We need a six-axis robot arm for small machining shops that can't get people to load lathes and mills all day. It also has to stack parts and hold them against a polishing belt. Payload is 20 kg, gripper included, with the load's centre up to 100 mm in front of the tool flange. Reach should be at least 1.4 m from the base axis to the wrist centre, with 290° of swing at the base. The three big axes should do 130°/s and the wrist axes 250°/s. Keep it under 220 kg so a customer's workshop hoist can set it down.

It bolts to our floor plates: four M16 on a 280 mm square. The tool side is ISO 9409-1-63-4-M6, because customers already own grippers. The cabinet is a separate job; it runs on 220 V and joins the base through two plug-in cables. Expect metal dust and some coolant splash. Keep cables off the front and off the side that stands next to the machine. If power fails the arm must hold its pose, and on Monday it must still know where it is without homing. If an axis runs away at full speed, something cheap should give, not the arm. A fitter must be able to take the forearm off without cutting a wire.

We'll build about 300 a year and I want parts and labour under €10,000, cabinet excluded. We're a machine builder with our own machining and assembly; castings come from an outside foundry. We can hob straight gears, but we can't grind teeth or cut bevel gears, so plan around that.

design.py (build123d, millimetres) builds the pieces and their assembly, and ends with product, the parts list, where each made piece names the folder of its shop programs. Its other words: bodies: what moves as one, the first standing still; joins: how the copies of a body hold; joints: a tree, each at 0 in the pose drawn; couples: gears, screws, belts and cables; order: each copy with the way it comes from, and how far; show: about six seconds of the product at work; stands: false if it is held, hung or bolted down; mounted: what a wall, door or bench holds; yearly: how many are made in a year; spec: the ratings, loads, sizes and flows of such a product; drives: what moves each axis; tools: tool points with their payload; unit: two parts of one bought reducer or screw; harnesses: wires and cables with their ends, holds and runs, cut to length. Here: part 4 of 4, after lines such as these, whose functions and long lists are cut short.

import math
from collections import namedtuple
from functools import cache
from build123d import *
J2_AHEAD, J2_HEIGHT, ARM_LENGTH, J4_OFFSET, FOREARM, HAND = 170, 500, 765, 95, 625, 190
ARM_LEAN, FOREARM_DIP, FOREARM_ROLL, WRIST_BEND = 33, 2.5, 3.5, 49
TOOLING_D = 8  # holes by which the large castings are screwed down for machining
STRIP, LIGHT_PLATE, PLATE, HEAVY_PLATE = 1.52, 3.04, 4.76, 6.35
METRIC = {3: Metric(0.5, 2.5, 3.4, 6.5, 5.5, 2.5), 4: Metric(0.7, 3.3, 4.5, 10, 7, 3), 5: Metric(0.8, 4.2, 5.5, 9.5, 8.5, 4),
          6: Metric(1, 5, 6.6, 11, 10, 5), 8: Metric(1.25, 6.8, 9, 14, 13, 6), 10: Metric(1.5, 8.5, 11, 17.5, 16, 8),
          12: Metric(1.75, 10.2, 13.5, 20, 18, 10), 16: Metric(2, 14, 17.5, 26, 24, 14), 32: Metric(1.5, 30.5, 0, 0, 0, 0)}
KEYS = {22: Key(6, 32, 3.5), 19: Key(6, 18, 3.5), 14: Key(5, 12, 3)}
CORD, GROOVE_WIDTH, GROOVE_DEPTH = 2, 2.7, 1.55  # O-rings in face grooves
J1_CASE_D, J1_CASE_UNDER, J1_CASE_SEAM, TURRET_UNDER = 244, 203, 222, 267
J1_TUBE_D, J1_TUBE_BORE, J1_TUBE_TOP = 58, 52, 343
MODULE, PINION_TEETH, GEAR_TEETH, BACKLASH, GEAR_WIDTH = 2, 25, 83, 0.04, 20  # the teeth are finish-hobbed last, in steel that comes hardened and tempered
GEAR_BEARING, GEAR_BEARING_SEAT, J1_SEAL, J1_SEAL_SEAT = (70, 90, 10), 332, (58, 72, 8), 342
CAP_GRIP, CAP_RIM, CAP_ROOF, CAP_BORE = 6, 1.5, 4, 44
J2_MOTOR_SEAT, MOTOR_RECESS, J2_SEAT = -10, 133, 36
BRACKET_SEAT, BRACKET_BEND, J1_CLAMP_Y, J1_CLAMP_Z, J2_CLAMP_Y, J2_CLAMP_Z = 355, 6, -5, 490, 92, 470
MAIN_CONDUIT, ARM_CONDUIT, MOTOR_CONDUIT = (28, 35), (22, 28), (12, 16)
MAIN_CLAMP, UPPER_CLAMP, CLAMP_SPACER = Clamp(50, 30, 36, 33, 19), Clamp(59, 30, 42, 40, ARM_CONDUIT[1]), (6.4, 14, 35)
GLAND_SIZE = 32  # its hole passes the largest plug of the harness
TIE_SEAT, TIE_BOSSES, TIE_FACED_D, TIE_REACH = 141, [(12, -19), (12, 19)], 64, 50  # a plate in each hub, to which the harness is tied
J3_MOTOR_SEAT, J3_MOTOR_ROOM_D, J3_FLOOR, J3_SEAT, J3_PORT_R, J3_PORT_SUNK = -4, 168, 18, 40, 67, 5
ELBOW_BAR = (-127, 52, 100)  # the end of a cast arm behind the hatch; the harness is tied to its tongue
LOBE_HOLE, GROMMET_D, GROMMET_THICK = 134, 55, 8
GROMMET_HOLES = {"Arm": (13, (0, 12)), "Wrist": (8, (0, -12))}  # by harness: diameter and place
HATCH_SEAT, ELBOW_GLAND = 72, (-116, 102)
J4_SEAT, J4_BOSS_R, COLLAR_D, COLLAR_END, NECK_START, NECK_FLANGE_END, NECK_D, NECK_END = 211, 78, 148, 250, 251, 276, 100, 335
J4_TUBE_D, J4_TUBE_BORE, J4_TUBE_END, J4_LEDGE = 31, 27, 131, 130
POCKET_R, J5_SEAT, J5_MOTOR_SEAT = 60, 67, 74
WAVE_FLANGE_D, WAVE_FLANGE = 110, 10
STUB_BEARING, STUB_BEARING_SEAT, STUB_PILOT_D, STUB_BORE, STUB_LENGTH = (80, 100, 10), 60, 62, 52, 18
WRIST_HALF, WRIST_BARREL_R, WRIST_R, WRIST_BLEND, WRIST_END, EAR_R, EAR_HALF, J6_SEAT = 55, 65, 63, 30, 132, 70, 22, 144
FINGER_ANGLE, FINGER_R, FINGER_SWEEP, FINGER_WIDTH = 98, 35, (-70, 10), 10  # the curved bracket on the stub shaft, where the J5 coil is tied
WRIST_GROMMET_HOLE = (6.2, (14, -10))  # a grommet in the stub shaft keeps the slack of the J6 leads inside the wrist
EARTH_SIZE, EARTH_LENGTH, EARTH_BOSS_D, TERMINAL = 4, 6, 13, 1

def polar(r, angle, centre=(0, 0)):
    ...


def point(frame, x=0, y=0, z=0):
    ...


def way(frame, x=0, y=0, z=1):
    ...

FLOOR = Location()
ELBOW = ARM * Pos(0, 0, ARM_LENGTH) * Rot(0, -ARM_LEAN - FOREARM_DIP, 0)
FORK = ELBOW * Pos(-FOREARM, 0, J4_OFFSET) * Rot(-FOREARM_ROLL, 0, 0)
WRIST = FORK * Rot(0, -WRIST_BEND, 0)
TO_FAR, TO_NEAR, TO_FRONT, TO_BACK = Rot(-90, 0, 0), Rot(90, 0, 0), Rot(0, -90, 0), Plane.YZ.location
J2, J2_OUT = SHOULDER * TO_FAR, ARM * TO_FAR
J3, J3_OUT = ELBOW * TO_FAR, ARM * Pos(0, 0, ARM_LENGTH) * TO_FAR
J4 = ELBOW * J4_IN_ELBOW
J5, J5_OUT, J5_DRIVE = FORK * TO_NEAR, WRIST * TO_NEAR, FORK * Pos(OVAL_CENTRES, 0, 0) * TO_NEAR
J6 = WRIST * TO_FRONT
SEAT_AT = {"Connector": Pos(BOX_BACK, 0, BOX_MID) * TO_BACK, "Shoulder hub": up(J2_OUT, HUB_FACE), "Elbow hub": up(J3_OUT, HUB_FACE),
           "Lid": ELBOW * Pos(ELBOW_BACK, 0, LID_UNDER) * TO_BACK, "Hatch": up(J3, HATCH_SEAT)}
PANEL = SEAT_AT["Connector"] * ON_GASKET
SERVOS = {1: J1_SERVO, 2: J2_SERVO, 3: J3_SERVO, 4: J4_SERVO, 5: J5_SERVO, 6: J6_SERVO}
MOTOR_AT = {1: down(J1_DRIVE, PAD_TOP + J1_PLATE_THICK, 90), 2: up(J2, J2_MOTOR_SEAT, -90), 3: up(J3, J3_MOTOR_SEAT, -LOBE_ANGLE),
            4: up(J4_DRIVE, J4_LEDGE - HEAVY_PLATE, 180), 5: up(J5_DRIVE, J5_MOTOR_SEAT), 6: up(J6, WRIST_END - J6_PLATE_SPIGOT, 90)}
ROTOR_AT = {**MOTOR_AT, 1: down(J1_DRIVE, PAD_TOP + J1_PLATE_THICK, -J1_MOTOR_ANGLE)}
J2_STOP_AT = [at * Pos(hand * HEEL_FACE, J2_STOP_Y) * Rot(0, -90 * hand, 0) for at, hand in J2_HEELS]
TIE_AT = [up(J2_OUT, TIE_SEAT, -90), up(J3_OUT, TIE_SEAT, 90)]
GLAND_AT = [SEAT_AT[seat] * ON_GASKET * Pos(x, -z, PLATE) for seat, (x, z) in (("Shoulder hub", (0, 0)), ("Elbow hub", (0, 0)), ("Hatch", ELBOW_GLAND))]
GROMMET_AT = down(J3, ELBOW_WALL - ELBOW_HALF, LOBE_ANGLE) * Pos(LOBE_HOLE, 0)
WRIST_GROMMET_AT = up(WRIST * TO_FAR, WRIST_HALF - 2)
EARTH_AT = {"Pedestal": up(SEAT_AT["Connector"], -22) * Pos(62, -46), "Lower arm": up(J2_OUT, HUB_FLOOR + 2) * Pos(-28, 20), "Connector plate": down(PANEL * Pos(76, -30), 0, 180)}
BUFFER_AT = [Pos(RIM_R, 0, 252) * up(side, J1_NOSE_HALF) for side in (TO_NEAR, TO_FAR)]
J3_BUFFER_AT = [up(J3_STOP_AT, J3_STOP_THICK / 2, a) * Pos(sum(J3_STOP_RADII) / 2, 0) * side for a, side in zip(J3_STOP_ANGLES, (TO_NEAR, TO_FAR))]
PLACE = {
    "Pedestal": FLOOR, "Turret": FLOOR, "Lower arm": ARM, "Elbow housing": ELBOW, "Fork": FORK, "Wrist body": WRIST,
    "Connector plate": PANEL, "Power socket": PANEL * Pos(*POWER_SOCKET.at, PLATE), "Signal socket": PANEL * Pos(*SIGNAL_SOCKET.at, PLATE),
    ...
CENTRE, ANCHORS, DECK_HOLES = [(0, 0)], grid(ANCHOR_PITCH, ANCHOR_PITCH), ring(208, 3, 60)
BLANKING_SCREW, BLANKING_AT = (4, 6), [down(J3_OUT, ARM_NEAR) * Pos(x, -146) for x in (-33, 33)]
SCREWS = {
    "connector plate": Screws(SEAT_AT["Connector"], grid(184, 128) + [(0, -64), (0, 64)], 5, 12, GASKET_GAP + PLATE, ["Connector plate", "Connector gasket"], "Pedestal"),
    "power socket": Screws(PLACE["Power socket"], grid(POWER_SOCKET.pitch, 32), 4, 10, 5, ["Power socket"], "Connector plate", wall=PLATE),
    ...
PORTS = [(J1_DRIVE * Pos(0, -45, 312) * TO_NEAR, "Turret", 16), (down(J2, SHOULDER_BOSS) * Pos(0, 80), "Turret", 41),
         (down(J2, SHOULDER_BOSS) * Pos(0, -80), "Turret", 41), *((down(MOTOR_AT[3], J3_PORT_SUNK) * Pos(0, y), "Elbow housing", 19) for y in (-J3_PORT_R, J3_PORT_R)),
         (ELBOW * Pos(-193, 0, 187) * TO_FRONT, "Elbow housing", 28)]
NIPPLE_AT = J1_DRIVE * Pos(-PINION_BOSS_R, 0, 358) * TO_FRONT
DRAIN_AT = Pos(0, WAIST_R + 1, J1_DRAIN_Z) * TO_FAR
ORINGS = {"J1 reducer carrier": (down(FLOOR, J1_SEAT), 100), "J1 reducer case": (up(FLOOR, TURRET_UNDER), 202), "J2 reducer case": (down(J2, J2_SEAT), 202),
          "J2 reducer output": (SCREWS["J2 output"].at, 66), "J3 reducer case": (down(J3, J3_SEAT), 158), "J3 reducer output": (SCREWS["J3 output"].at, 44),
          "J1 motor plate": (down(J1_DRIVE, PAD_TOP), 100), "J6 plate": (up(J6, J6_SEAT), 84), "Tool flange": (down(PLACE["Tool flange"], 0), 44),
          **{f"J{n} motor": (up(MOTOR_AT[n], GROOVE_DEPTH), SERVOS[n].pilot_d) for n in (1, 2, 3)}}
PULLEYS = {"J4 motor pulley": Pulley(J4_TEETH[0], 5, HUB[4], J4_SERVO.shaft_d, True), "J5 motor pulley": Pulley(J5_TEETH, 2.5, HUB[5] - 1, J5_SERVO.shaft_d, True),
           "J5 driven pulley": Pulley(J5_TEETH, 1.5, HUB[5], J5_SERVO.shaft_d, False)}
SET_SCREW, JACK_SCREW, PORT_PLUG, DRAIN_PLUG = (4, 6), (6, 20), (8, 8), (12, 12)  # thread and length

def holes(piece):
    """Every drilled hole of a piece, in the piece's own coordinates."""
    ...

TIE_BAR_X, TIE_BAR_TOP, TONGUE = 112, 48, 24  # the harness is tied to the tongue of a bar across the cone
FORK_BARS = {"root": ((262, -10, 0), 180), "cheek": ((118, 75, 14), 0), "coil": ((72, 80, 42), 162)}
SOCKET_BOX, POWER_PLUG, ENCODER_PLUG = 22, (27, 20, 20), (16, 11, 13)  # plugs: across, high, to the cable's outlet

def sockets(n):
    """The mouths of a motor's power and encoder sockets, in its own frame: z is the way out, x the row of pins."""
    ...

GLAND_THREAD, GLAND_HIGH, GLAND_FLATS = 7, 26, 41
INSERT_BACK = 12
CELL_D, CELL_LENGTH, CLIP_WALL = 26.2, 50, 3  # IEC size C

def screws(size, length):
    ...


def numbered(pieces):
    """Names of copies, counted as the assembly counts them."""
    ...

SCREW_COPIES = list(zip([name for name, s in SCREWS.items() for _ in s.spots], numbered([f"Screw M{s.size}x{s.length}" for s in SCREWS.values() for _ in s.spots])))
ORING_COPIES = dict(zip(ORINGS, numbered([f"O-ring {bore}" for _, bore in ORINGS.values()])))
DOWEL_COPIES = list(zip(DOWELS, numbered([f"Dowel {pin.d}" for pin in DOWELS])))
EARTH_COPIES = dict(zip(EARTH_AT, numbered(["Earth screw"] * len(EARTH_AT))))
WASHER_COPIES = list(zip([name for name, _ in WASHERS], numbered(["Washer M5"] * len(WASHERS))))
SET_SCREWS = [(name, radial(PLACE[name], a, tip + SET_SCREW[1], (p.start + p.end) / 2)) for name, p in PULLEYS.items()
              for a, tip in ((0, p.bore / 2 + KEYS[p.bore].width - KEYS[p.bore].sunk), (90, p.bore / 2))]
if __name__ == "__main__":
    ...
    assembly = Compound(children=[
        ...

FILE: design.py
        *screws(10, 40),  # Screw M10x40
        *screws(10, 50),  # Screw M10x50
        *screws(12, 35),  # Screw M12x35
        *screws(12, 45),  # Screw M12x45
        *screws(16, 60),  # Screw M16x60
    ])

# ---------------------------------------------------------------- wiring
# The cabinet is left out; its two cables end at the sockets of the connector plate. Its rails:
#   drives     six inverters on 220 V, 5 kVA, behind a 20 A breaker, each with its overload trip: J1 8 A, J2 13 A, J3 5 A, J4 4 A, J5 2.6 A, J6 1.6 A, three times that for a second
#   brakes     24 V, 4 A, one relay output with a 2 A fuse for each motor; a brake holds when it has no current
#   encoders   5 V, 0.1 A from each drive, and 3.6 V from the battery board while the cabinet is off
# Motor n takes pins 6n-5 to 6n of the power socket (U, V, W, PE, brake); pins 38 to 40 earth the pedestal, the lower arm and the connector plate.
# Encoder n has a screened cable of three twisted pairs, on pins 7n-6 to 7n of the signal socket (5 V, 0 V, RS-485, battery, screen).
# The screen has its own pin in every plug, and is earthed at the drive. Past the elbow, where J4 twists it hardest, only the data pair is a screened cable; supply and battery are loose wires.
# The stop buttons, on the cabinet and the pendant, and the door of the guard round the robot open a two-channel safety relay that
# cuts the drives and the brakes' rail.
# Each harness is finished and tested on the form board, with its conduits and plugs, and is then drawn in, small plugs first; the glands are split.
# Outside the castings all motor wires run in conduit or sleeve. Through J1 to J4 the wires lie loose and greased, so that they wind round each other instead of twisting as one cable;
# round J5 they lie in a coil that opens and closes. The bundle itself is clamped or tied on both sides of every joint.
INSULATION = "PTFE flex 600 V"
Feed = namedtuple("Feed", "mm2 amps brake_amps")
FEEDS = {1: Feed(1.5, 8, 0.9), 2: Feed(2.5, 13, 0.9), 3: Feed(1, 5, 0.7), 4: Feed(0.75, 4, 0.45), 5: Feed(0.5, 2.6, 0.3), 6: Feed(0.5, 1.6, 0.3)}
TAILS = {1: (100, 100), 2: (102, 170)}  # from a breakout to the motor's and the encoder's plug
J6_TAILS = [(14, 28, -10), (30, 6, -30), (46, 2, -8)]
INLINE_PLUGS = {"wrist_power": ("Mini-Fit 2x6", 146), "wrist_signal": ("Micro-Fit 2x7", 126)}  # and how far from the J3 axis


def motor_ends(n):
    ends = {}
    for role, mouth, drawn, size, round_plug, flat_plug in zip(("motor", "encoder"), sockets(n), ("Motor plug", "Encoder plug"), (POWER_PLUG, ENCODER_PLUG),
                                                               ("M23 6", "M12 8"), ("Mini-Fit 2x3", "Micro-Fit 2x4")):
        at = MOTOR_AT[n] * mouth
        outside = {"drawn": f"{drawn}-{n}", "by": round_plug, "at": point(at, size[2], 0, size[1] / 2), "out": way(at, 1, 0, 0)}
        inside = {"by": flat_plug, "at": point(at), "out": way(at), "row": way(at, 1, 0, 0)}
        ends[f"{role}{n}"] = {"on": f"J{n} motor-1", **(outside if n < 3 else inside), **({"after": f"@J{n} drive"} if n == 5 else {})}
    return ends


def insert_end(name, pins, amps):
    # The insert's own leading earth contact, which meets its housing and so the plate, is not listed as a pin
    at = PLACE[f"{name} socket"]
    return {"on": f"{name} socket-1", "drawn": f"{name} insert-1", "by": f"heavy-duty {pins}", "amps": amps, "at": point(at, z=-INSERT_BACK), "out": way(at, z=-1)}


def earth_end(piece):
    at = EARTH_AT[piece]
    return {"on": EARTH_COPIES[piece], "by": f"ring M{EARTH_SIZE}", "at": point(at), "out": way(at, 0, 1, 0), "row": way(at)}


def inline_ends(other, hand):
    """The plug pairs under the J3 cover, at which the wrist's harness parts from the arm's, so that the J4 belt or the forearm can come off."""
    at = MOTOR_AT[3]
    return {name: {"mates": f"{other}.{name}", "by": plug, "body": "elbow", "at": point(at, reach, -16, -125), "out": way(at, z=hand), "row": way(at, 0, 1, 0)}
            for name, (plug, reach) in INLINE_PLUGS.items()}


def motor_wires(n, starts, ends):
    """starts, ends: the power plug and the signal plug, and how many motors come before this one in them."""
    feed = FEEDS[n]
    power = [*((f"{phase}{n}", f"{feed.mm2} mm2 {colour}", feed.amps) for phase, colour in zip("UVW", ("brown", "black", "grey"))), ("PE", f"{feed.mm2} mm2 green-yellow", 0),
             *((f"BRAKE{n}{pole}", f"0.25 mm2 {colour}", feed.brake_amps) for pole, colour in (("+", "yellow"), ("-", "blue")))]
    return [[net, *(f"{plugs[0]}.{6 * plugs[2] + k}" for plugs in (starts, ends)), f"{wire} {INSULATION}", amps] for k, (net, wire, amps) in enumerate(power, 1)]


def battery_wires(n):
    """Each shares a crimp for 0.14 to 0.37 mm2 with its core of the encoder's cable."""
    return [[net, f"board.{2 * n - k}", f"signal.{7 * n - 1 - k}", f"0.14 mm2 {colour} {INSULATION}"] for net, k, colour in ((f"BAT{n}", 1, "orange"), ("GND", 0, "white"))]


def encoder_cores(n, starts, ends):
    """The seventh is the screen's drain wire."""
    cores = [(f"+5V_{n}", "red", 0.1), (f"0V_{n}", "black", 0.1), (f"SD{n}+", "blue", 0.02), (f"SD{n}-", "violet", 0.02), (f"BAT{n}", "orange", 0), ("GND", "white", 0), (f"SCREEN{n}", "grey", 0)]
    return [[net, str(7 * starts[2] + k), str(7 * ends[2] + k), colour, amps] for k, (net, colour, amps) in enumerate(cores, 1)]


def is_data(core):
    return core[0].startswith(("SD", "SCREEN"))


def encoder_cable(n, starts, ends):
    return {"kind": "7x0.14 screened twisted robot cable", "d": 5.2, "from": starts[1], "to": ends[1], "cores": encoder_cores(n, starts, ends)}


def data_cable(n, starts, ends):
    return {"kind": "3x0.08 screened twisted robot cable", "d": 3.5, "from": starts[1], "to": ends[1], "cores": list(filter(is_data, encoder_cores(n, starts, ends)))}


def supply_wires(n, starts, ends):
    cores = [core for core in encoder_cores(n, starts, ends) if not is_data(core)]
    return [[net, f"{starts[1]}.{a}", f"{ends[1]}.{b}", f"0.14 mm2 {colour} {INSULATION}", amps] for net, a, b, colour, amps in cores]


def at_panel(n):
    return "power", "signal", n - 1


def at_elbow(n):
    return "wrist_power", "wrist_signal", n - 5


def at_motor(n):
    return f"motor{n}", f"encoder{n}", 0


ARM_FEEDS = [(n, at_panel(n), at_motor(n) if n < 5 else at_elbow(n)) for n in SERVOS]
WRIST_FEEDS = [(n, at_elbow(n), at_motor(n)) for n in (5, 6)]


def held(how, copy, frame, at, along):
    return {how: copy, "at": point(frame, *at), "along": way(frame, *along)}


def breakout(frame, at, along):
    return {"at": point(frame, *at), "along": way(frame, *along)}


def braided(*via):
    return {"via": list(via), "cover": "braid"}


def sleeved(*via):
    return {"via": list(via), "cover": "sleeve"}


def in_conduit(size, *via):
    return {"via": list(via), "cover": f"conduit {size[0]}"}


def tails(n):
    power, encoder = ([f"split{n}", tail, f"{role}{n}"] for role, tail in zip(("motor", "encoder"), TAILS[n]))
    return [in_conduit(MOTOR_CONDUIT, *power), encoder]


def in_grommet(harness):
    return {**held("by", "Grommet-1", GROMMET_AT, (*GROMMET_HOLES[harness][1], GROMMET_THICK / 2), (0, 0, 1)), "after": "Grommet-1"}


def j5_coil():
    """From the fork's tie round the J5 axis and down to the wrist's: one and a half turns with the wrist straight."""
    turn = 630 - FINGER_ANGLE + WRIST_BEND
    return [point(FORK * TO_FAR, *polar(FINGER_R + 4 - k / 3, -90 - turn * k / 12), 98 - k) for k in range(12)]


HARNESSES = [
    {"name": "Arm", "after": EARTH_COPIES["Lower arm"],
     "ends": {"power": insert_end("Power", 40, 16), "signal": insert_end("Signal", 42, 10), "board": {"board": "Battery board-1", "ref": "J3"},
              **{f"earth{k}": earth_end(piece) for k, piece in enumerate(EARTH_AT, 1)},
              **{name: end for n in (1, 2, 3, 4) for name, end in motor_ends(n).items()}, **inline_ends("Wrist", 1)},
     "holds": {"box": breakout(FLOOR, (138, 0, TIE_BAR_TOP + 10), (1, 0, 0)),
               "bar": held("tie", "Pedestal-1", FLOOR, (TIE_BAR_X - TONGUE + 6, 0, TIE_BAR_TOP + 9), (1, 0, 0)),
               "main": held("by", "Main clamp-1", PLACE["Main clamp"], (0, 0, MAIN_CLAMP.height / 2), (0, 1, 0)),
               "upper": held("by", "Upper clamp-1", PLACE["Upper clamp"], (0, 0, UPPER_CLAMP.height / 2), (0, 1, 0)),
               **{f"gland{k}": {**held("by", f"Gland-{k}", at, (0, 0, GLAND_HIGH - 5), (0, 0, 1)), "after": "Gland-1"} for k, at in enumerate(GLAND_AT, 1)},
               "grommet": in_grommet("Arm"), "boot": breakout(FLOOR, (0, J1_CLAMP_Y, J1_CLAMP_Z - 45), (0, 0, 1)),
               "mouth": {**held("by", "Conduit grommet-1", PLACE["J1 cap"], (0, 0, CAP_RIM - CAP_ROOF / 2), (0, 0, 1)), "after": "Conduit grommet-1"},
               **{f"hub{k}": held("tie", f"Tie plate-{k}", at, (TIE_REACH, 0, LIGHT_PLATE + 8.2), (1, 0, 0)) for k, at in enumerate(TIE_AT, 1)},
               "elbow": held("tie", "Elbow housing-1", ELBOW, (ELBOW_GLAND[0], ELBOW_BAR[1] - TONGUE + 12, ELBOW_BAR[2]), (0, 1, 0)),
               "split1": breakout(FLOOR, (-52, -140, 550), (0, -1, 0)), "split2": breakout(FLOOR, (-84, -90, 580), (0, -2, 1))},
     # The leads in the box let the connector plate come 100 mm off, to change the battery
     "runs": [["power", 180, "box"], braided("signal", 265, [150, 10, 92], [180, -2, 122], [206, -12, 92], [178, -12, 60], "box"), ["board", 195, "box"], ["earth1", 115, "box"], ["earth3", 205, "box"],
              braided("box", 44, "bar"), ["bar", 425, [20, 0, 50], [-28, 0, 100], [-8, 0, 180], "mouth"],
              # This conduit stands on the axis, from the cap to the clamp, and turns with both. Shrink boots, which are not drawn, close the conduits' ends and branches
              in_conduit(MAIN_CONDUIT, "mouth", 97, "boot"), sleeved("boot", 45, "main"),
              in_conduit(MOTOR_CONDUIT, "main", 210, [-10, -10, 540], [-45, -50, 556], [-55, -100, 552], "split1"),
              in_conduit(MOTOR_CONDUIT, "main", 189, [-12, -6, 545], [-60, -40, 572], "split2"),
              sleeved("main", 270, [10, -4, 545], [45, 0, 560], [77, 8, 520], [79, 35, 480], "upper"),
              in_conduit(ARM_CONDUIT, "upper", 620, [85, 260, 474], [-45, 370, 485], [-170, 290, 498], "gland1"),
              braided("gland1", 85, "hub1", 666, "hub2", 85, "gland2"),
              in_conduit(ARM_CONDUIT, "gland2", 700, point(ELBOW, 15, 340, -13), point(ELBOW, -58, 435, 51), point(ELBOW, -135, 300, 119), "gland3"),
              ["hub1", 135, "earth2"],
              braided("gland3", 59, "elbow", 120, point(ELBOW, -114, 0, 76), "grommet"), ["grommet", 95, "motor3"], ["grommet", 100, "encoder3"], ["elbow", 75, "motor4"], ["elbow", 94, "encoder4"],
              *(["grommet", 59, name] for name in INLINE_PLUGS), *(run for n in TAILS for run in tails(n))],
     "wires": [*(wire for feed in ARM_FEEDS for wire in motor_wires(*feed)), *(wire for n in SERVOS for wire in battery_wires(n)),
               *(["PE", f"power.{37 + k}", f"earth{k}.1", f"2.5 mm2 green-yellow {INSULATION}"] for k in (1, 2, 3))],
     "cables": [encoder_cable(*feed) for feed in ARM_FEEDS]},
    {"name": "Wrist", "after": EARTH_COPIES["Lower arm"],
     "ends": {**inline_ends("Arm", -1), **motor_ends(5), **motor_ends(6)},
     "holds": {"grommet": in_grommet("Wrist"),
               **{name: held("tie", "Fork-1", FORK * Pos(*at) * Rot(0, 0, turn), (TONGUE - 10, -7.5 if turn else 7.5, 0), (1, 0, 0)) for name, (at, turn) in FORK_BARS.items()},
               "wrist": held("tie", "Wrist cable bracket-1", PLACE["Wrist cable bracket"], (FINGER_R, 0, STRIP + 3.6), (0, 1, 0)),
               "stub": {**held("by", "Wrist grommet-1", WRIST_GROMMET_AT, (*WRIST_GROMMET_HOLE[1], GROMMET_THICK / 2), (0, 0, 1)), "after": "Wrist grommet-1"}},
     "runs": [*(["grommet", 160, point(MOTOR_AT[3], reach, 24, -145), name] for name, (_, reach) in INLINE_PLUGS.items()),
              ["grommet", 430, point(ELBOW, -95, -28, 72), point(ELBOW, -68, -20, 92), point(J4, z=95), point(J4, z=NECK_END), "root"],
              *(["root", 118, point(FORK, 221, 35, z), point(FORK, 205, 66, z), f"{role}5"] for role, z in (("motor", -14), ("encoder", 14))),
              braided("root", 175, point(FORK, 220, 35, 0), point(FORK, 195, 82, 4), "cheek"),
              braided("cheek", 83, "coil", 450, *j5_coil(), "wrist", 80, point(WRIST, 18, 82, -16), "stub"),
              # These tails reach out of the wrist's mouth, where the J6 motor is plugged before it goes in; they then coil behind it
              *(braided("stub", 150, *(point(WRIST, *spot) for spot in J6_TAILS), f"{role}6") for role in ("motor", "encoder"))],
     "wires": [wire for feed in WRIST_FEEDS for wire in motor_wires(*feed) + supply_wires(*feed)],
     "cables": [data_cable(*feed) for feed in WRIST_FEEDS]},
    {"name": "Battery lead", "after": "Battery pack-1",
     "ends": {"pack": {"on": "Battery pack-1", "by": "lead", "at": point(PLACE["Battery clip"], 0, -CELL_D / 2, CELL_LENGTH - 2), "out": [0, 0, 1], "row": [0, 1, 0]},
              "board": {"board": "Battery board-1", "ref": "J1"}},
     "runs": [["pack", 50, "board"]],
     "wires": [["CELL1", "pack.1", "board.1", "AWG24 red", 0.01], ["GND", "pack.2", "board.2", "AWG24 black", 0.01]]},
]

# ---------------------------------------------------------------- product
ORANGE = "#f48c1e paint"
# The foundry delivers the aluminium castings in temper T6
IRON, CAST_ALUMINIUM, ALUMINIUM, STEEL, MILD_STEEL, GEAR_STEEL = "ductile iron", "aluminium A356", "aluminium 6061-T6", "steel C45", "mild steel S235", "alloy steel 42CrMo4"
SHEET_ALUMINIUM, SOFT_ALUMINIUM, RUBBER, POLYURETHANE = "aluminium 5052-H32", "aluminium 6063-T6", "rubber NBR", "TPU"
MADE = {
    (IRON, ORANGE): ["Pedestal", "Turret"],
    (CAST_ALUMINIUM, ORANGE): ["Lower arm", "Elbow housing", "J3 cover", "Fork", "Oval cover", "Wrist body"],
    (ALUMINIUM, ORANGE): ["Elbow lid", "J4 collar", "Neck", "J6 plate", "J6 ring", "J1 cap"],
    (ALUMINIUM, "black paint"): ["J1 motor plate"],
    (ALUMINIUM, "aluminium"): ["J4 adapter", "J4 driven pulley"],
    (SHEET_ALUMINIUM, ORANGE): ["Shoulder hub cover", "Elbow hub cover", "Hatch cover"],
    (STEEL, ORANGE): ["J1 dog", "J3 stop"],
    (SOFT_ALUMINIUM, "#806a38 paint"): ["J2 stop"],
    (STEEL, "blackened steel"): ["J1 cable tube", "J4 cable tube", "Stub shaft", "Tool flange", *(f"J{n} pressure ring" for n in (2, 3, 4, 5))],
    (GEAR_STEEL, "steel"): ["Centre gear", "J1 pinion"],
    (MILD_STEEL, ORANGE): ["Connector plate", "J1 stop"],
    (MILD_STEEL, "zinc steel"): ["Harness bracket", "J4 motor plate", "J5 motor plate", "Wrist cable bracket", "Tie plate"],
    (RUBBER, "black rubber"): [*(f"{name} gasket" for name in SEAT_AT), "Oval gasket"],
    (POLYURETHANE, "#b8600f plastic"): ["Buffer", "J2 buffer", "J3 buffer"],
    ("FR4", "green plastic"): ["Battery board"],
}
SERVO_RATINGS = {1: ("2 kW 6.4 N m 8 A 3000 rpm", 8700, 270), 2: ("1.8 kW 11.5 N m 13 A 1500 to 3000 rpm", 10900, 270), 3: ("1.2 kW 4 N m 5 A 3000 rpm", 5600, 180),
                 4: ("750 W 2.39 N m 4 A 3000 rpm", 2950, 165), 5: ("400 W 1.27 N m 2.6 A 3000 to 5000 rpm", 1510, 90), 6: ("200 W 0.64 N m 1.6 A 3000 to 6000 rpm", 1110, 90)}
UNITS = {
    **{f"AC servo motor frame {SERVOS[n].frame} 220 V {rating} with shaft seal, 24 V brake and 17-bit multi-turn encoder":
       {f"J{n} motor": (case, "black paint"), f"J{n} motor shaft": (rotor, "steel")} for n, (rating, case, rotor) in SERVO_RATINGS.items()},
    "hollow cycloidal reducer 36.75:1 980 N m with main bearings and lip seal":
        {"J1 reducer case": (9300, ORANGE), "J1 reducer carrier": (7700, "steel"), "J1 reducer input": (1500, "steel")},
    "cycloidal reducer size 110 121:1 1078 N m with main bearings, lip seal and input gear":
        {"J2 reducer case": (7000, "steel"), "J2 reducer output": (8500, "steel"), "J2 reducer input": (500, "steel")},
    "cycloidal reducer size 40 121:1 412 N m with main bearings, lip seal and input gear":
        {"J3 reducer case": (4300, "steel"), "J3 reducer output": (4550, "steel"), "J3 reducer input": (450, "steel")},
    "sealed hollow strain wave reducer size 32 50:1 99 N m with crossed-roller bearing":
        {"J4 reducer case": (1600, "steel"), "J4 reducer output": (2000, "steel"), "J4 reducer input": (400, "steel")},
    "sealed strain wave reducer size 25 80:1 82 N m with crossed-roller bearing and input shaft":
        {"J5 reducer case": (1000, "steel"), "J5 reducer output": (850, "steel"), "J5 reducer input": (300, "steel")},
    "strain wave reducer size 25 50:1 39 N m with crossed-roller bearing and output seal, greased for life":
        {"J6 reducer case": (800, "steel"), "J6 reducer output": (580, "steel"), "J6 reducer input": (120, "steel")},
    "ball bearing 6814 70x90x10": {"Gear bearing inner ring": (55, "steel"), "Gear bearing outer ring": (80, "steel")},
    "sealed ball bearing 6816-2RS 80x100x10": {"Stub bearing inner ring": (60, "steel"), "Stub bearing outer ring": (90, "steel")},
    "heavy-duty bulkhead socket size 16B, 40 pins 16 A 500 V": {"Power socket": (130, "grey paint"), "Power insert": (80, "grey plastic")},
    "heavy-duty bulkhead socket size 10B, 42 pins 10 A 250 V": {"Signal socket": (110, "grey paint"), "Signal insert": (60, "grey plastic")},
    "angled motor plug M23, 6 pins 28 A 630 V": {"Motor plug": (60, "black plastic")},
    "angled encoder plug M12, 8 pins": {"Encoder plug": (15, "black plastic")},
    "lithium battery pack 3.6 V ER26500, with lead and resettable fuse": {"Battery pack": (55, "white plastic")},
    "polyamide spring clip for 26 mm": {"Battery clip": (12, "black plastic")},
    f"split polyamide clamp DIN 3015-1 with elastomer insert for {MAIN_CLAMP.bore} mm": {"Main clamp": (35, "black plastic")},
    f"split polyamide clamp DIN 3015-1 for {UPPER_CLAMP.bore} mm": {"Upper clamp": (45, "black plastic")},
    f"split polyamide swivel gland M{GLAND_SIZE}x1.5 for {ARM_CONDUIT[1]} mm conduit, IP54": {"Gland": (28, "black plastic")},
    f"polyamide cable bush for a {J4_TUBE_BORE} mm bore": {"Cable bush": (2, "black plastic")},
    f"polyamide cable bush for a {J1_TUBE_BORE} mm bore": {"J1 cable bush": (6, "black plastic")},

    **{f"aluminium timing pulley HTD {p.teeth}-5M {'with' if p.flanged else 'without'} flanges, bore {p.bore} H7 with keyway": {name: (grams, "aluminium")}
       for (name, p), grams in zip(PULLEYS.items(), (72, 38, 32))},
    "hardened dowel pin ISO 8734 12x24": {"Dowel 12": (21, "steel")},
    "grease nipple DIN 71412 A M8": {"Grease nipple": (7, "zinc steel")},
    "shaft end washer 6.6x28x3": {"Pinion washer": (14, "blackened steel")},
    "aluminium spacer 6.4x14x35": {"Clamp spacer": (12, "aluminium")},
    "brass spacer 3.2x6x6": {"Spacer": (1, "brass")},
    **{f"parallel key DIN 6885 A {k.width}x{k.width}x{k.length}": {f"Key {k.width}x{k.length}": (round(0.0075 * k.width ** 2 * k.length), "steel")} for k in KEYS.values()},
}
RUBBER_PARTS = {"Grommet": ("split grommet for two cables in a 55 mm hole", 18), "Conduit grommet": (f"split grommet NBR for {MAIN_CONDUIT[1]} mm conduit in a {CAP_BORE} mm hole", 6),
                "Wrist grommet": (f"split grommet for one cable in a {STUB_BORE} mm bore", 18), "Deck plug": (f"push-in blanking plug NBR for an {TOOLING_D} mm hole", 1),
                "J4 belt": ("toothed belt HTD 320-5M-15", 20), "J5 belt": ("toothed belt HTD 480-5M-12", 24), "J1 lip seal": ("rotary shaft lip seal 58x72x8 NBR", 20),
                "J6 lip seal": ("rotary shaft lip seal 25x35x5 FKM", 5)}


def thread(male, d, pitch, start, end):
    return {"male": male, "d": d, "pitch": pitch, "from": start, "to": end}


def threads(piece):
    stubs = {"Gland": (GLAND_SIZE, 1.5, GLAND_THREAD), "Grease nipple": (8, 1.25, 6), "Motor plug": (POWER_PLUG[0] - 4, 1, 8), "Encoder plug": (ENCODER_PLUG[0] - 4, 1, 8)}
    if piece in stubs:
        return [thread(True, *stubs[piece][:2], [0, 0, 0], [0, 0, -stubs[piece][2]])]
    found = [thread(False, h.d, METRIC[h.d].pitch, point(h.at), point(h.at, z=-h.depth)) for h in holes(piece) if h.kind == "tap"]
    if piece in ("J1 motor", "J2 motor"):
        found += [thread(False, plug[0] - 4, 1, point(at), point(at, z=-8)) for at, plug in zip(sockets(int(piece[1])), (POWER_PLUG, ENCODER_PLUG))]
    return found


PIECES = {
    **{name: {"folder": name.lower().replace(" ", "_"), "material": material, "finish": finish} for (material, finish), names in MADE.items() for name in names},
    **{name: {"bought": unit, "grams": grams, "finish": finish, "threads": threads(name)} for unit, parts in UNITS.items() for name, (grams, finish) in parts.items()},
    **{name: {"bought": unit, "grams": grams, "material": "rubber", "finish": "black rubber"} for name, (unit, grams) in RUBBER_PARTS.items()},
    **{f"O-ring {bore}": {"bought": f"ORING {bore}x{CORD}", "material": RUBBER} for _, bore in ORINGS.values()},
    # All screws are of class 12.9 and are set with medium thread-locker, which is not listed as a join
    **{f"Screw M{s.size}x{s.length}": {"bought": f"ISO4762 M{s.size}x{s.length}", "finish": "blackened steel"} for s in SCREWS.values()},
    "Earth screw": {"bought": f"ISO4762 M{EARTH_SIZE}x{EARTH_LENGTH}"},  # dry, on a serrated ring terminal
    **{name: {"bought": f"ISO4026 M{size}x{length}", "finish": "blackened steel"}
       for name, (size, length) in (("Set screw", SET_SCREW), ("Jack screw", JACK_SCREW), ("Port plug", PORT_PLUG), ("Drain plug", DRAIN_PLUG))},
    "Blanking screw": {"bought": "ISO4762 M{}x{}".format(*BLANKING_SCREW), "finish": "zinc steel"},
    "Washer M5": {"bought": "ISO7089 M5", "finish": "blackened steel"},
    "Dowel 6": {"bought": "ISO2338 6x12"},
}


def copies(*names):
    return [name if name.rpartition("-")[2].isdigit() else f"{name}-1" for name in names]


def series(piece, *numbers):
    return [f"{piece}-{k}" for k in numbers]


DECK_PLUGS = numbered(["Deck plug"] * len(DECK_HOLES))
BODIES = {
    "base": copies("Pedestal", "Connector plate", "J1 reducer carrier"),
    "turret": copies("Turret", "J1 reducer case", "Gear bearing outer ring", "J1 lip seal", "J1 dog", "J1 motor plate", "J1 motor", "Grease nipple", "Harness bracket", "Main clamp",
                     "Upper clamp", "J2 motor", "J2 reducer case", *series("Motor plug", 1, 2), *series("Encoder plug", 1, 2), *series("J2 stop", 1, 2), *series("J2 buffer", 1, 2),
                     "J1 cap", "Conduit grommet", *series("Clamp spacer", 1, 2)),
    "lower arm": copies("Lower arm", "J2 reducer output", "J3 reducer output", "Shoulder hub cover", "Elbow hub cover", "J3 stop", *series("Gland", 1, 2), *series("J3 buffer", 1, 2),
                        "J2 pressure ring", "J3 pressure ring", "Shoulder hub gasket", "Elbow hub gasket", *series("Tie plate", 1, 2), *series("Blanking screw", 1, 2)),
    "elbow": copies("Elbow housing", "J3 cover", "Elbow lid", "J3 motor", "J3 reducer case", "J4 motor", "J4 motor plate", "J4 belt", "J4 reducer case", "J4 collar", "Gland-3", "Grommet",
                    "Lid gasket", "Hatch cover", "Hatch gasket", "Jack screw"),
    "forearm": copies("Fork", "Neck", "J4 adapter", "J4 cable tube", "J4 reducer output", *series("Oval cover", 1, 2), "J5 motor", "J5 motor plate", "J5 belt", "J5 reducer case", "Stub bearing outer ring",
                      "Cable bush", *series("Oval gasket", 1, 2), "J4 pressure ring"),
    "wrist": copies("Wrist body", "J5 reducer output", "Stub shaft", "Stub bearing inner ring", "J6 plate", "J6 motor", "J6 reducer case", "J6 ring", "J6 lip seal", "Wrist cable bracket",
                    "J5 pressure ring", "Wrist grommet", *series("Spacer", 5, 6)),
    "flange": copies("Tool flange", "J6 reducer output"),
    "J1 input": copies("J1 reducer input", "Centre gear", "Gear bearing inner ring"),
    "J1 rotor": copies("J1 motor shaft", "J1 pinion", "Pinion washer", "Key 6x32-1"),
    "J2 rotor": copies("J2 motor shaft", "J2 reducer input", "Key 6x32-2"),
    "J3 rotor": copies("J3 motor shaft", "J3 reducer input", "Key 6x18-1"),
    "J4 input": copies("J4 reducer input", "J4 driven pulley"),
    "J4 rotor": copies("J4 motor shaft", "J4 motor pulley", "Key 6x18-2"),
    "J5 input": copies("J5 reducer input", "J5 driven pulley", "Key 5x12-3"),
    "J5 rotor": copies("J5 motor shaft", "J5 motor pulley", "Key 5x12-1"),
    "J6 rotor": copies("J6 motor shaft", "J6 reducer input", "Key 5x12-2"),
}
# Screws, dowels, O-rings and plugs move with the piece that they sit in
RIDERS = [*((copy, SCREWS[name].into) for name, copy in SCREW_COPIES), *((copy, pin.pressed_into) for pin, copy in DOWEL_COPIES),
          *((f"Set screw-{k}", name) for k, (name, _) in enumerate(SET_SCREWS, 1)), *((copy, plate) for plate, copy in WASHER_COPIES),
          *((copy, piece) for piece, copy in [*ORING_COPIES.items(), *EARTH_COPIES.items()]), *((f"Port plug-{k}", port[1]) for k, port in enumerate(PORTS, 1))]


def hinge(name, on, moves, frame, z, limits=None):
    return {"name": name, "type": "hinge", "on": on, "moves": moves, "at": point(frame, z=z), "axis": way(frame), **({"range": limits} if limits else {})}


def put(frame, travel, *names):
    """These come in along the frame's z; from the other side if the travel is negative."""
    return {"put": [name if name[0] == "@" else copies(name)[0] for name in names], "from": way(frame, z=travel), "travel": abs(travel)}


def first(*names):
    return {"put": copies(*names)}


def screw(name, travel=0):
    return put(SCREWS[name].at, travel or SCREWS[name].length + 2, *(copy for group, copy in SCREW_COPIES if group == name))


def screw_from_the_side(name):
    """Each is brought in between two flanges, and then along its hole."""
    at = SCREWS[name].at
    return [{"put": [copy], "path": [[30 * v for v in move] for move in (way(at), way(at, *spot, 0))]} for copy, spot in zip(screw(name)["put"], SCREWS[name].spots)]


def washers(name, travel):
    return put(SCREWS[name].at, travel, *(copy for plate, copy in WASHER_COPIES if plate == name))


def dowel(name, travel=20):
    return put(SCREWS[name].at, travel, *(copy for pin, copy in DOWEL_COPIES if pin.joint == name))


def pulley(name):
    return [put(PLACE[name], 30, name), *(put(at, 16, f"Set screw-{k}") for k, (owner, at) in enumerate(SET_SCREWS, 1) if owner == name)]


def earth(piece):
    return put(EARTH_AT[piece], 2 * EARTH_LENGTH, EARTH_COPIES[piece])


def o_ring(piece):
    return put(ORINGS[piece][0], 110, ORING_COPIES[piece])


def key(piece, copy):
    return put(PLACE[piece] * TO_BACK, 8, copy)


def group(name, *steps):
    return {"group": name, "steps": list(steps)}


def motor(n, key_copy):
    return [first(f"J{n} motor", f"J{n} motor shaft"), key(f"J{n} motor shaft", key_copy)]


def reducer(n):
    return [f"J{n} reducer case", f"J{n} reducer {'carrier' if n == 1 else 'output'}", f"J{n} reducer input"]


def plugs(*numbers):
    return [put(PORTS[k - 1][0], 12, f"Port plug-{k}") for k in numbers]


def each(piece, frames, travel):
    return [put(at, travel, f"{piece}-{k}") for k, at in enumerate(frames, 1)]


ORDER = [
    first("Pedestal"), put(FLOOR, 40, "J1 cable tube"), put(FLOOR, 15, "J1 cable bush-1"), put(FLOOR, -15, "J1 cable bush-2"), put(FLOOR, 25, *DECK_PLUGS), put(DRAIN_AT, 16, "Drain plug"),
    put(FLOOR, 40, "J1 stop"), screw("J1 stop"), screw("J1 stop's foot"), *each("Buffer", BUFFER_AT, 10),
    # The dowel is pressed first, while the carrier's back is free for the anvil
    group("J1 gearing", first(*reducer(1)), dowel("J1 carrier"), o_ring("J1 reducer carrier"), put(FLOOR, 20, "Centre gear"), screw("centre gear"),
          put(FLOOR, 20, "Gear bearing inner ring", "Gear bearing outer ring"), o_ring("J1 reducer case")),
    group("turret", first("Turret"), put(FLOOR, -90, "J1 lip seal"), put(FLOOR, -90, "@J1 gearing"), screw("J1 case"), put(FLOOR, -30, "J1 dog"), screw("J1 dog"),
          *plugs(1, 2, 3), put(NIPPLE_AT, 40, "Grease nipple"), put(FLOOR, 50, "J1 cap")),
    put(FLOOR, 170, "@turret"), screw("J1 carrier"),
    # The two clamps are left open here, and are drawn tight with a hex key once the harness lies in them
    group("bracket", first("Harness bracket"), put(PLACE["Main clamp"], 10, *series("Clamp spacer", 1, 2)), put(PLACE["Main clamp"], 10, "Main clamp"), screw("main clamp"),
          put(PLACE["Upper clamp"], 10, "Upper clamp"), screw("upper clamp")),
    put(FLOOR, 15, "@bracket"), screw("bracket"),
    group("J1 drive", *motor(1, "Key 6x32-1"), put(ROTOR_AT[1], 60, "J1 pinion"), put(ROTOR_AT[1], 60, "Pinion washer"), screw("pinion"), o_ring("J1 motor")),
    group("J1 plate", first("J1 motor plate"), o_ring("J1 motor plate")), put(FLOOR, 20, "@J1 plate"), put(FLOOR, 120, "@J1 drive"), screw("J1 motor", 260),
    group("J2 gearing", first(*reducer(2)[:2]), o_ring("J2 reducer case"), o_ring("J2 reducer output"), dowel("J2 output")),
    put(J2, 100, "@J2 gearing"), screw("J2 case"), screw("J2 case at the ribs"),
    group("J2 drive", *motor(2, "Key 6x32-2"), put(J2, 60, "J2 reducer input"), screw("J2 input"), o_ring("J2 motor")), put(J2, -120, "@J2 drive"), screw("J2 motor", 260),
    *(put(MOTOR_AT[n] * TO_BACK, 12, f"Motor plug-{n}", f"Encoder plug-{n}") for n in (1, 2)),
    *each("J2 stop", J2_STOP_AT, 15), *each("J2 buffer", J2_STOP_AT, 10),
    group("lower arm", first("Lower arm"), dowel("J3 stop"), put(J3, -40, "J3 stop"), screw("J3 stop"), *each("J3 buffer", J3_BUFFER_AT, 10), *each("Blanking screw", BLANKING_AT, 10)),
    put(J2, 40, "@lower arm"), put(J2, 70, "J2 pressure ring"), screw("J2 output"),
    group("J3 gearing", first(*reducer(3)[:2]), o_ring("J3 reducer case"), o_ring("J3 reducer output"), dowel("J3 output")),
    group("J3 drive", *motor(3, "Key 6x18-1"), put(J3, 50, "J3 reducer input"), screw("J3 input"), o_ring("J3 motor")),
    group("J4 gearing", first(*reducer(4)), put(J4, -20, "J4 driven pulley"), screw("J4 driven pulley")),
    group("J4 drive", *motor(4, "Key 6x18-2"), put(J4, 50, "J4 motor plate"), screw("J4 motor"), *pulley("J4 motor pulley")),
    group("adapter", first("J4 adapter"), put(J4, -20, "J4 cable tube"), put(J4, -20, "Cable bush"), dowel("neck")),
    group("elbow", first("Elbow housing"), *plugs(4, 5, 6), put(J3, 110, "@J3 gearing"), screw("J3 case"), put(J3, -160, "@J3 drive"), screw("J3 motor"),
          put(J4, 90, "@J4 gearing"), put(J4, 50, "J4 collar"), screw("J4 collar"),
          # The slack belt goes in hanging on the motor's pulley. Through the hatch it is slid onto the driven one, jacked taut and sounded
          put(J4, -200, "@J4 drive"), {"put": ["J4 belt-1"], "in_place": "threaded"}, put(J3, 30, "Jack screw"), washers("J4 motor plate", 180), screw("J4 motor plate", 180),
          put(J4, 140, "@adapter"), screw("J4 adapter")),
    put(J3, -60, "@elbow"), put(J3, 70, "J3 pressure ring"), screw("J3 output"),
    group("J5 gearing", first(*reducer(5)), key("J5 reducer input", "Key 5x12-3"), *pulley("J5 driven pulley")),
    group("J5 drive", *motor(5, "Key 5x12-1"), put(J5, 40, "J5 motor plate"), screw("J5 motor"), *pulley("J5 motor pulley")),
    group("stub", first("Stub shaft"), put(J5, 25, "Stub bearing inner ring", "Stub bearing outer ring")),
    group("fork", first("Fork"), dowel("fork"), put(J4, -20, "Neck"), put(J4, -90, "J4 pressure ring"), screw("fork", 100)), put(J4, 40, "@fork"), *screw_from_the_side("neck"),
    group("wrist", first("Wrist body"), dowel("J5 output", -20)),
    put(J6, 160, "@wrist"), put(J5, 50, "@J5 gearing"), screw("J5 case"), put(J5, -120, "J5 pressure ring"), screw("J5 output"), put(J5, -50, "@stub"), screw("stub shaft"),
    put(J5, -30, *series("Spacer", 5, 6)), put(J5, -30, "Wrist cable bracket"), screw("wrist bracket"),
    put(J2, 50, *series("Tie plate", 1, 2)), screw("shoulder tie"), screw("elbow tie"), earth("Pedestal"), earth("Lower arm"),
    # The plugs pass the covers' gland holes as the harness is laid; the covers are only closed here
    put(J2, 20, "Shoulder hub gasket", "Elbow hub gasket", "Hatch gasket"), put(J2, 20, "Shoulder hub cover", "Elbow hub cover", "Hatch cover"),
    screw("shoulder hub cover"), screw("elbow hub cover"), screw("hatch"), put(J2, 20, *series("Gland", 1, 2, 3)),
    put(GROMMET_AT, 20, "Grommet"), put(FLOOR, 15, "Conduit grommet"), put(WRIST_GROMMET_AT, 40, "Wrist grommet"),
    group("J6 plate", first("J6 plate"), put(J6, 20, "J6 lip seal"), o_ring("J6 plate")),
    group("J6 drive", first("J6 motor", "J6 motor shaft"), put(J6, 40, "@J6 plate"), screw("J6 motor"), key("J6 motor shaft", "Key 5x12-2"), put(J6, 30, *reducer(6)), screw("J6 input"),
          put(J6, 30, "J6 ring"), screw("J6 ring")),
    group("flange", first("Tool flange"), o_ring("Tool flange")),
    put(J6, 140, "@J6 drive"), screw("J6 plate"), put(J6, 20, "@flange"), screw("tool flange"),
    put(J5, 180, "@J5 drive"), {"put": ["J5 belt-1"], "in_place": "threaded"}, washers("J5 motor plate", 20), screw("J5 motor plate"),
    group("panel", first("Connector plate"), put(PANEL, 30, "Power socket", "Power insert"), screw("power socket"), put(PANEL, 30, "Signal socket", "Signal insert"), screw("signal socket"),
          put(PANEL, -10, *series("Spacer", 1, 2, 3, 4)), put(PANEL, -10, "Battery board"), screw("board"), put(PANEL, -10, "Battery clip"), screw("battery", 50),
          put(PANEL, -40, "Battery pack"), earth("Connector plate")),
    put(PANEL, 20, "Connector gasket"), put(PANEL, 80, "@panel"), screw("connector plate"),
    # The J3 cover is set in a bead of silicone, which is not drawn
    put(J3, -140, "J3 cover"), screw("J3 cover"), put(J4, -20, "Lid gasket"), put(J4, -20, "Elbow lid"), screw("elbow lid"),
    put(J5, 30, "Oval gasket-1"), put(J5, 30, "Oval cover-1"), screw("near cover"), put(J5, -30, "Oval gasket-2"), put(J5, -30, "Oval cover-2"), screw("far cover"),
]
ELBOW_BEND = ARM_LEAN + FOREARM_DIP  # how far the elbow is closed from square

product = {
    "name": "Six-axis industrial robot arm, 20 kg",
    "yearly": 300,
    "pieces": PIECES,
    "bodies": {body: members + [copy for copy, host in RIDERS if f"{host}-1" in members] for body, members in BODIES.items()},
    "joins": [
        *([*copies(a, b), "press"] for a, b in [("J1 cable tube", "Pedestal"), ("J4 cable tube", "J4 adapter"), ("J1 lip seal", "Turret"), ("Gear bearing inner ring", "Centre gear"),
                                                ("Stub bearing inner ring", "Stub shaft"), ("Grommet", "Elbow housing"), ("J6 lip seal", "J6 plate"), ("Cable bush", "J4 cable tube"),
                                                *((plug, "Pedestal") for plug in DECK_PLUGS),
                                                *((bush, "J1 cable tube") for bush in series("J1 cable bush", 1, 2)), ("J1 cap", "Turret"), ("Conduit grommet", "J1 cap"),
                                                *((stop, "Turret") for stop in series("J2 stop", 1, 2)), ("Wrist grommet", "Stub shaft")]),
        ["Battery clip-1", "Battery pack-1", "clamp"],
        *([copy, f"{pin.pressed_into}-1", "press"] for pin, copy in DOWEL_COPIES),
        *([buffer, "J1 stop-1", "glue"] for buffer in series("Buffer", 1, 2)),
        *([f"J2 buffer-{k}", f"J2 stop-{k}", "glue"] for k in (1, 2)),
        *([buffer, "J3 stop-1", "glue"] for buffer in series("J3 buffer", 1, 2)),
    ],
    "joints": [
        hinge("J1", "base", "turret", FLOOR, TURRET_UNDER, [-165, 165]),
        hinge("J2", "turret", "lower arm", J2, J2_SEAT, [-145 - ARM_LEAN, 65 - ARM_LEAN]),
        hinge("J3", "lower arm", "elbow", J3, J3_SEAT, [ELBOW_BEND - 80, ELBOW_BEND + 150]),
        hinge("J4", "elbow", "forearm", J4, J4_SEAT + 12, [-190 - FOREARM_ROLL, 190 - FOREARM_ROLL]),
        hinge("J5", "forearm", "wrist", J5, 0, [-130 - WRIST_BEND, 130 - WRIST_BEND]),
        hinge("J6", "wrist", "flange", J6, J6_SEAT + 10, [-360, 360]),
        hinge("J1 input", "turret", "J1 input", FLOOR, GEAR_BEARING_SEAT - 5),
        hinge("J4 input", "elbow", "J4 input", J4, J4_SEAT),
        hinge("J5 input", "forearm", "J5 input", J5, J5_SEAT + WAVE_FLANGE),
        *(hinge(f"J{n} rotor", link, f"J{n} rotor", MOTOR_AT[n], -10) for n, link in enumerate(["turret", "turret", "elbow", "elbow", "forearm", "wrist"], 1)),
    ],
    "couples": [
        *({"follows": follower, "drive": f"J{n}", "ratio": ratio, "between": copies(reducer(n)[2], reducer(n)[1]), "unit": True}
          for n, (follower, ratio) in enumerate([("J1 input", -36.75), ("J2 rotor", 121), ("J3 rotor", -121), ("J4 input", -50), ("J5 input", -80), ("J6 rotor", -50)], 1)),
        {"follows": "J1 rotor", "drive": "J1 input", "ratio": GEAR_TEETH / PINION_TEETH, "between": ["J1 pinion-1", "Centre gear-1"]},
        {"follows": "J4 rotor", "drive": "J4 input", "between": ["J4 motor pulley-1", "J4 driven pulley-1"], "belt": "J4 belt-1"},
        {"follows": "J5 rotor", "drive": "J5 input", "between": ["J5 motor pulley-1", "J5 driven pulley-1"], "belt": "J5 belt-1"},
    ],
    # Motor torque x ratio x 0.8 (cycloidal) or 0.75 (strain wave), and no more than the reducer bears
    "drives": [{"joint": f"J{n}", "by": copies(f"J{n} motor", f"J{n} motor shaft"), "rated": rated, "peak": peak, "speed": speed, "brake": True}
               for n, (rated, peak, speed) in enumerate([(620, 1850, 147), (1078, 2400, 148), (385, 1000, 148), (99, 280, 300), (76, 175, 340), (24, 72, 670)], 1)],
    # The load's centre may lie up to 100 mm off the flange: 65 N m at J5
    "tools": [{"on": "Tool flange-1", "at": point(J6, z=HAND), "payload_kg": 20}],
    "harnesses": HARNESSES,
    "order": ORDER,
    "show": [
        {"move": {"J1": 50, "J2": -60, "J3": 30, "J5": 10}, "seconds": 1.2},
        {"move": {"J2": -85, "J3": 40, "J5": -5, "J6": 90}, "seconds": 0.8},
        {"move": {"J2": -40, "J3": 35, "J5": 35}, "seconds": 0.8},
        {"move": {"J1": -120, "J2": -65, "J3": 70, "J4": 150, "J5": -100, "J6": -200}, "seconds": 1.8},
        {"move": {"J1": 0, "J2": 0, "J3": 0, "J4": 0, "J5": 0, "J6": 0}, "seconds": 1.5},
    ],
    "stands": False,
    "mounted": ["Pedestal-1"],
    "spec": {"grams": 170000, "volts": 220},
}
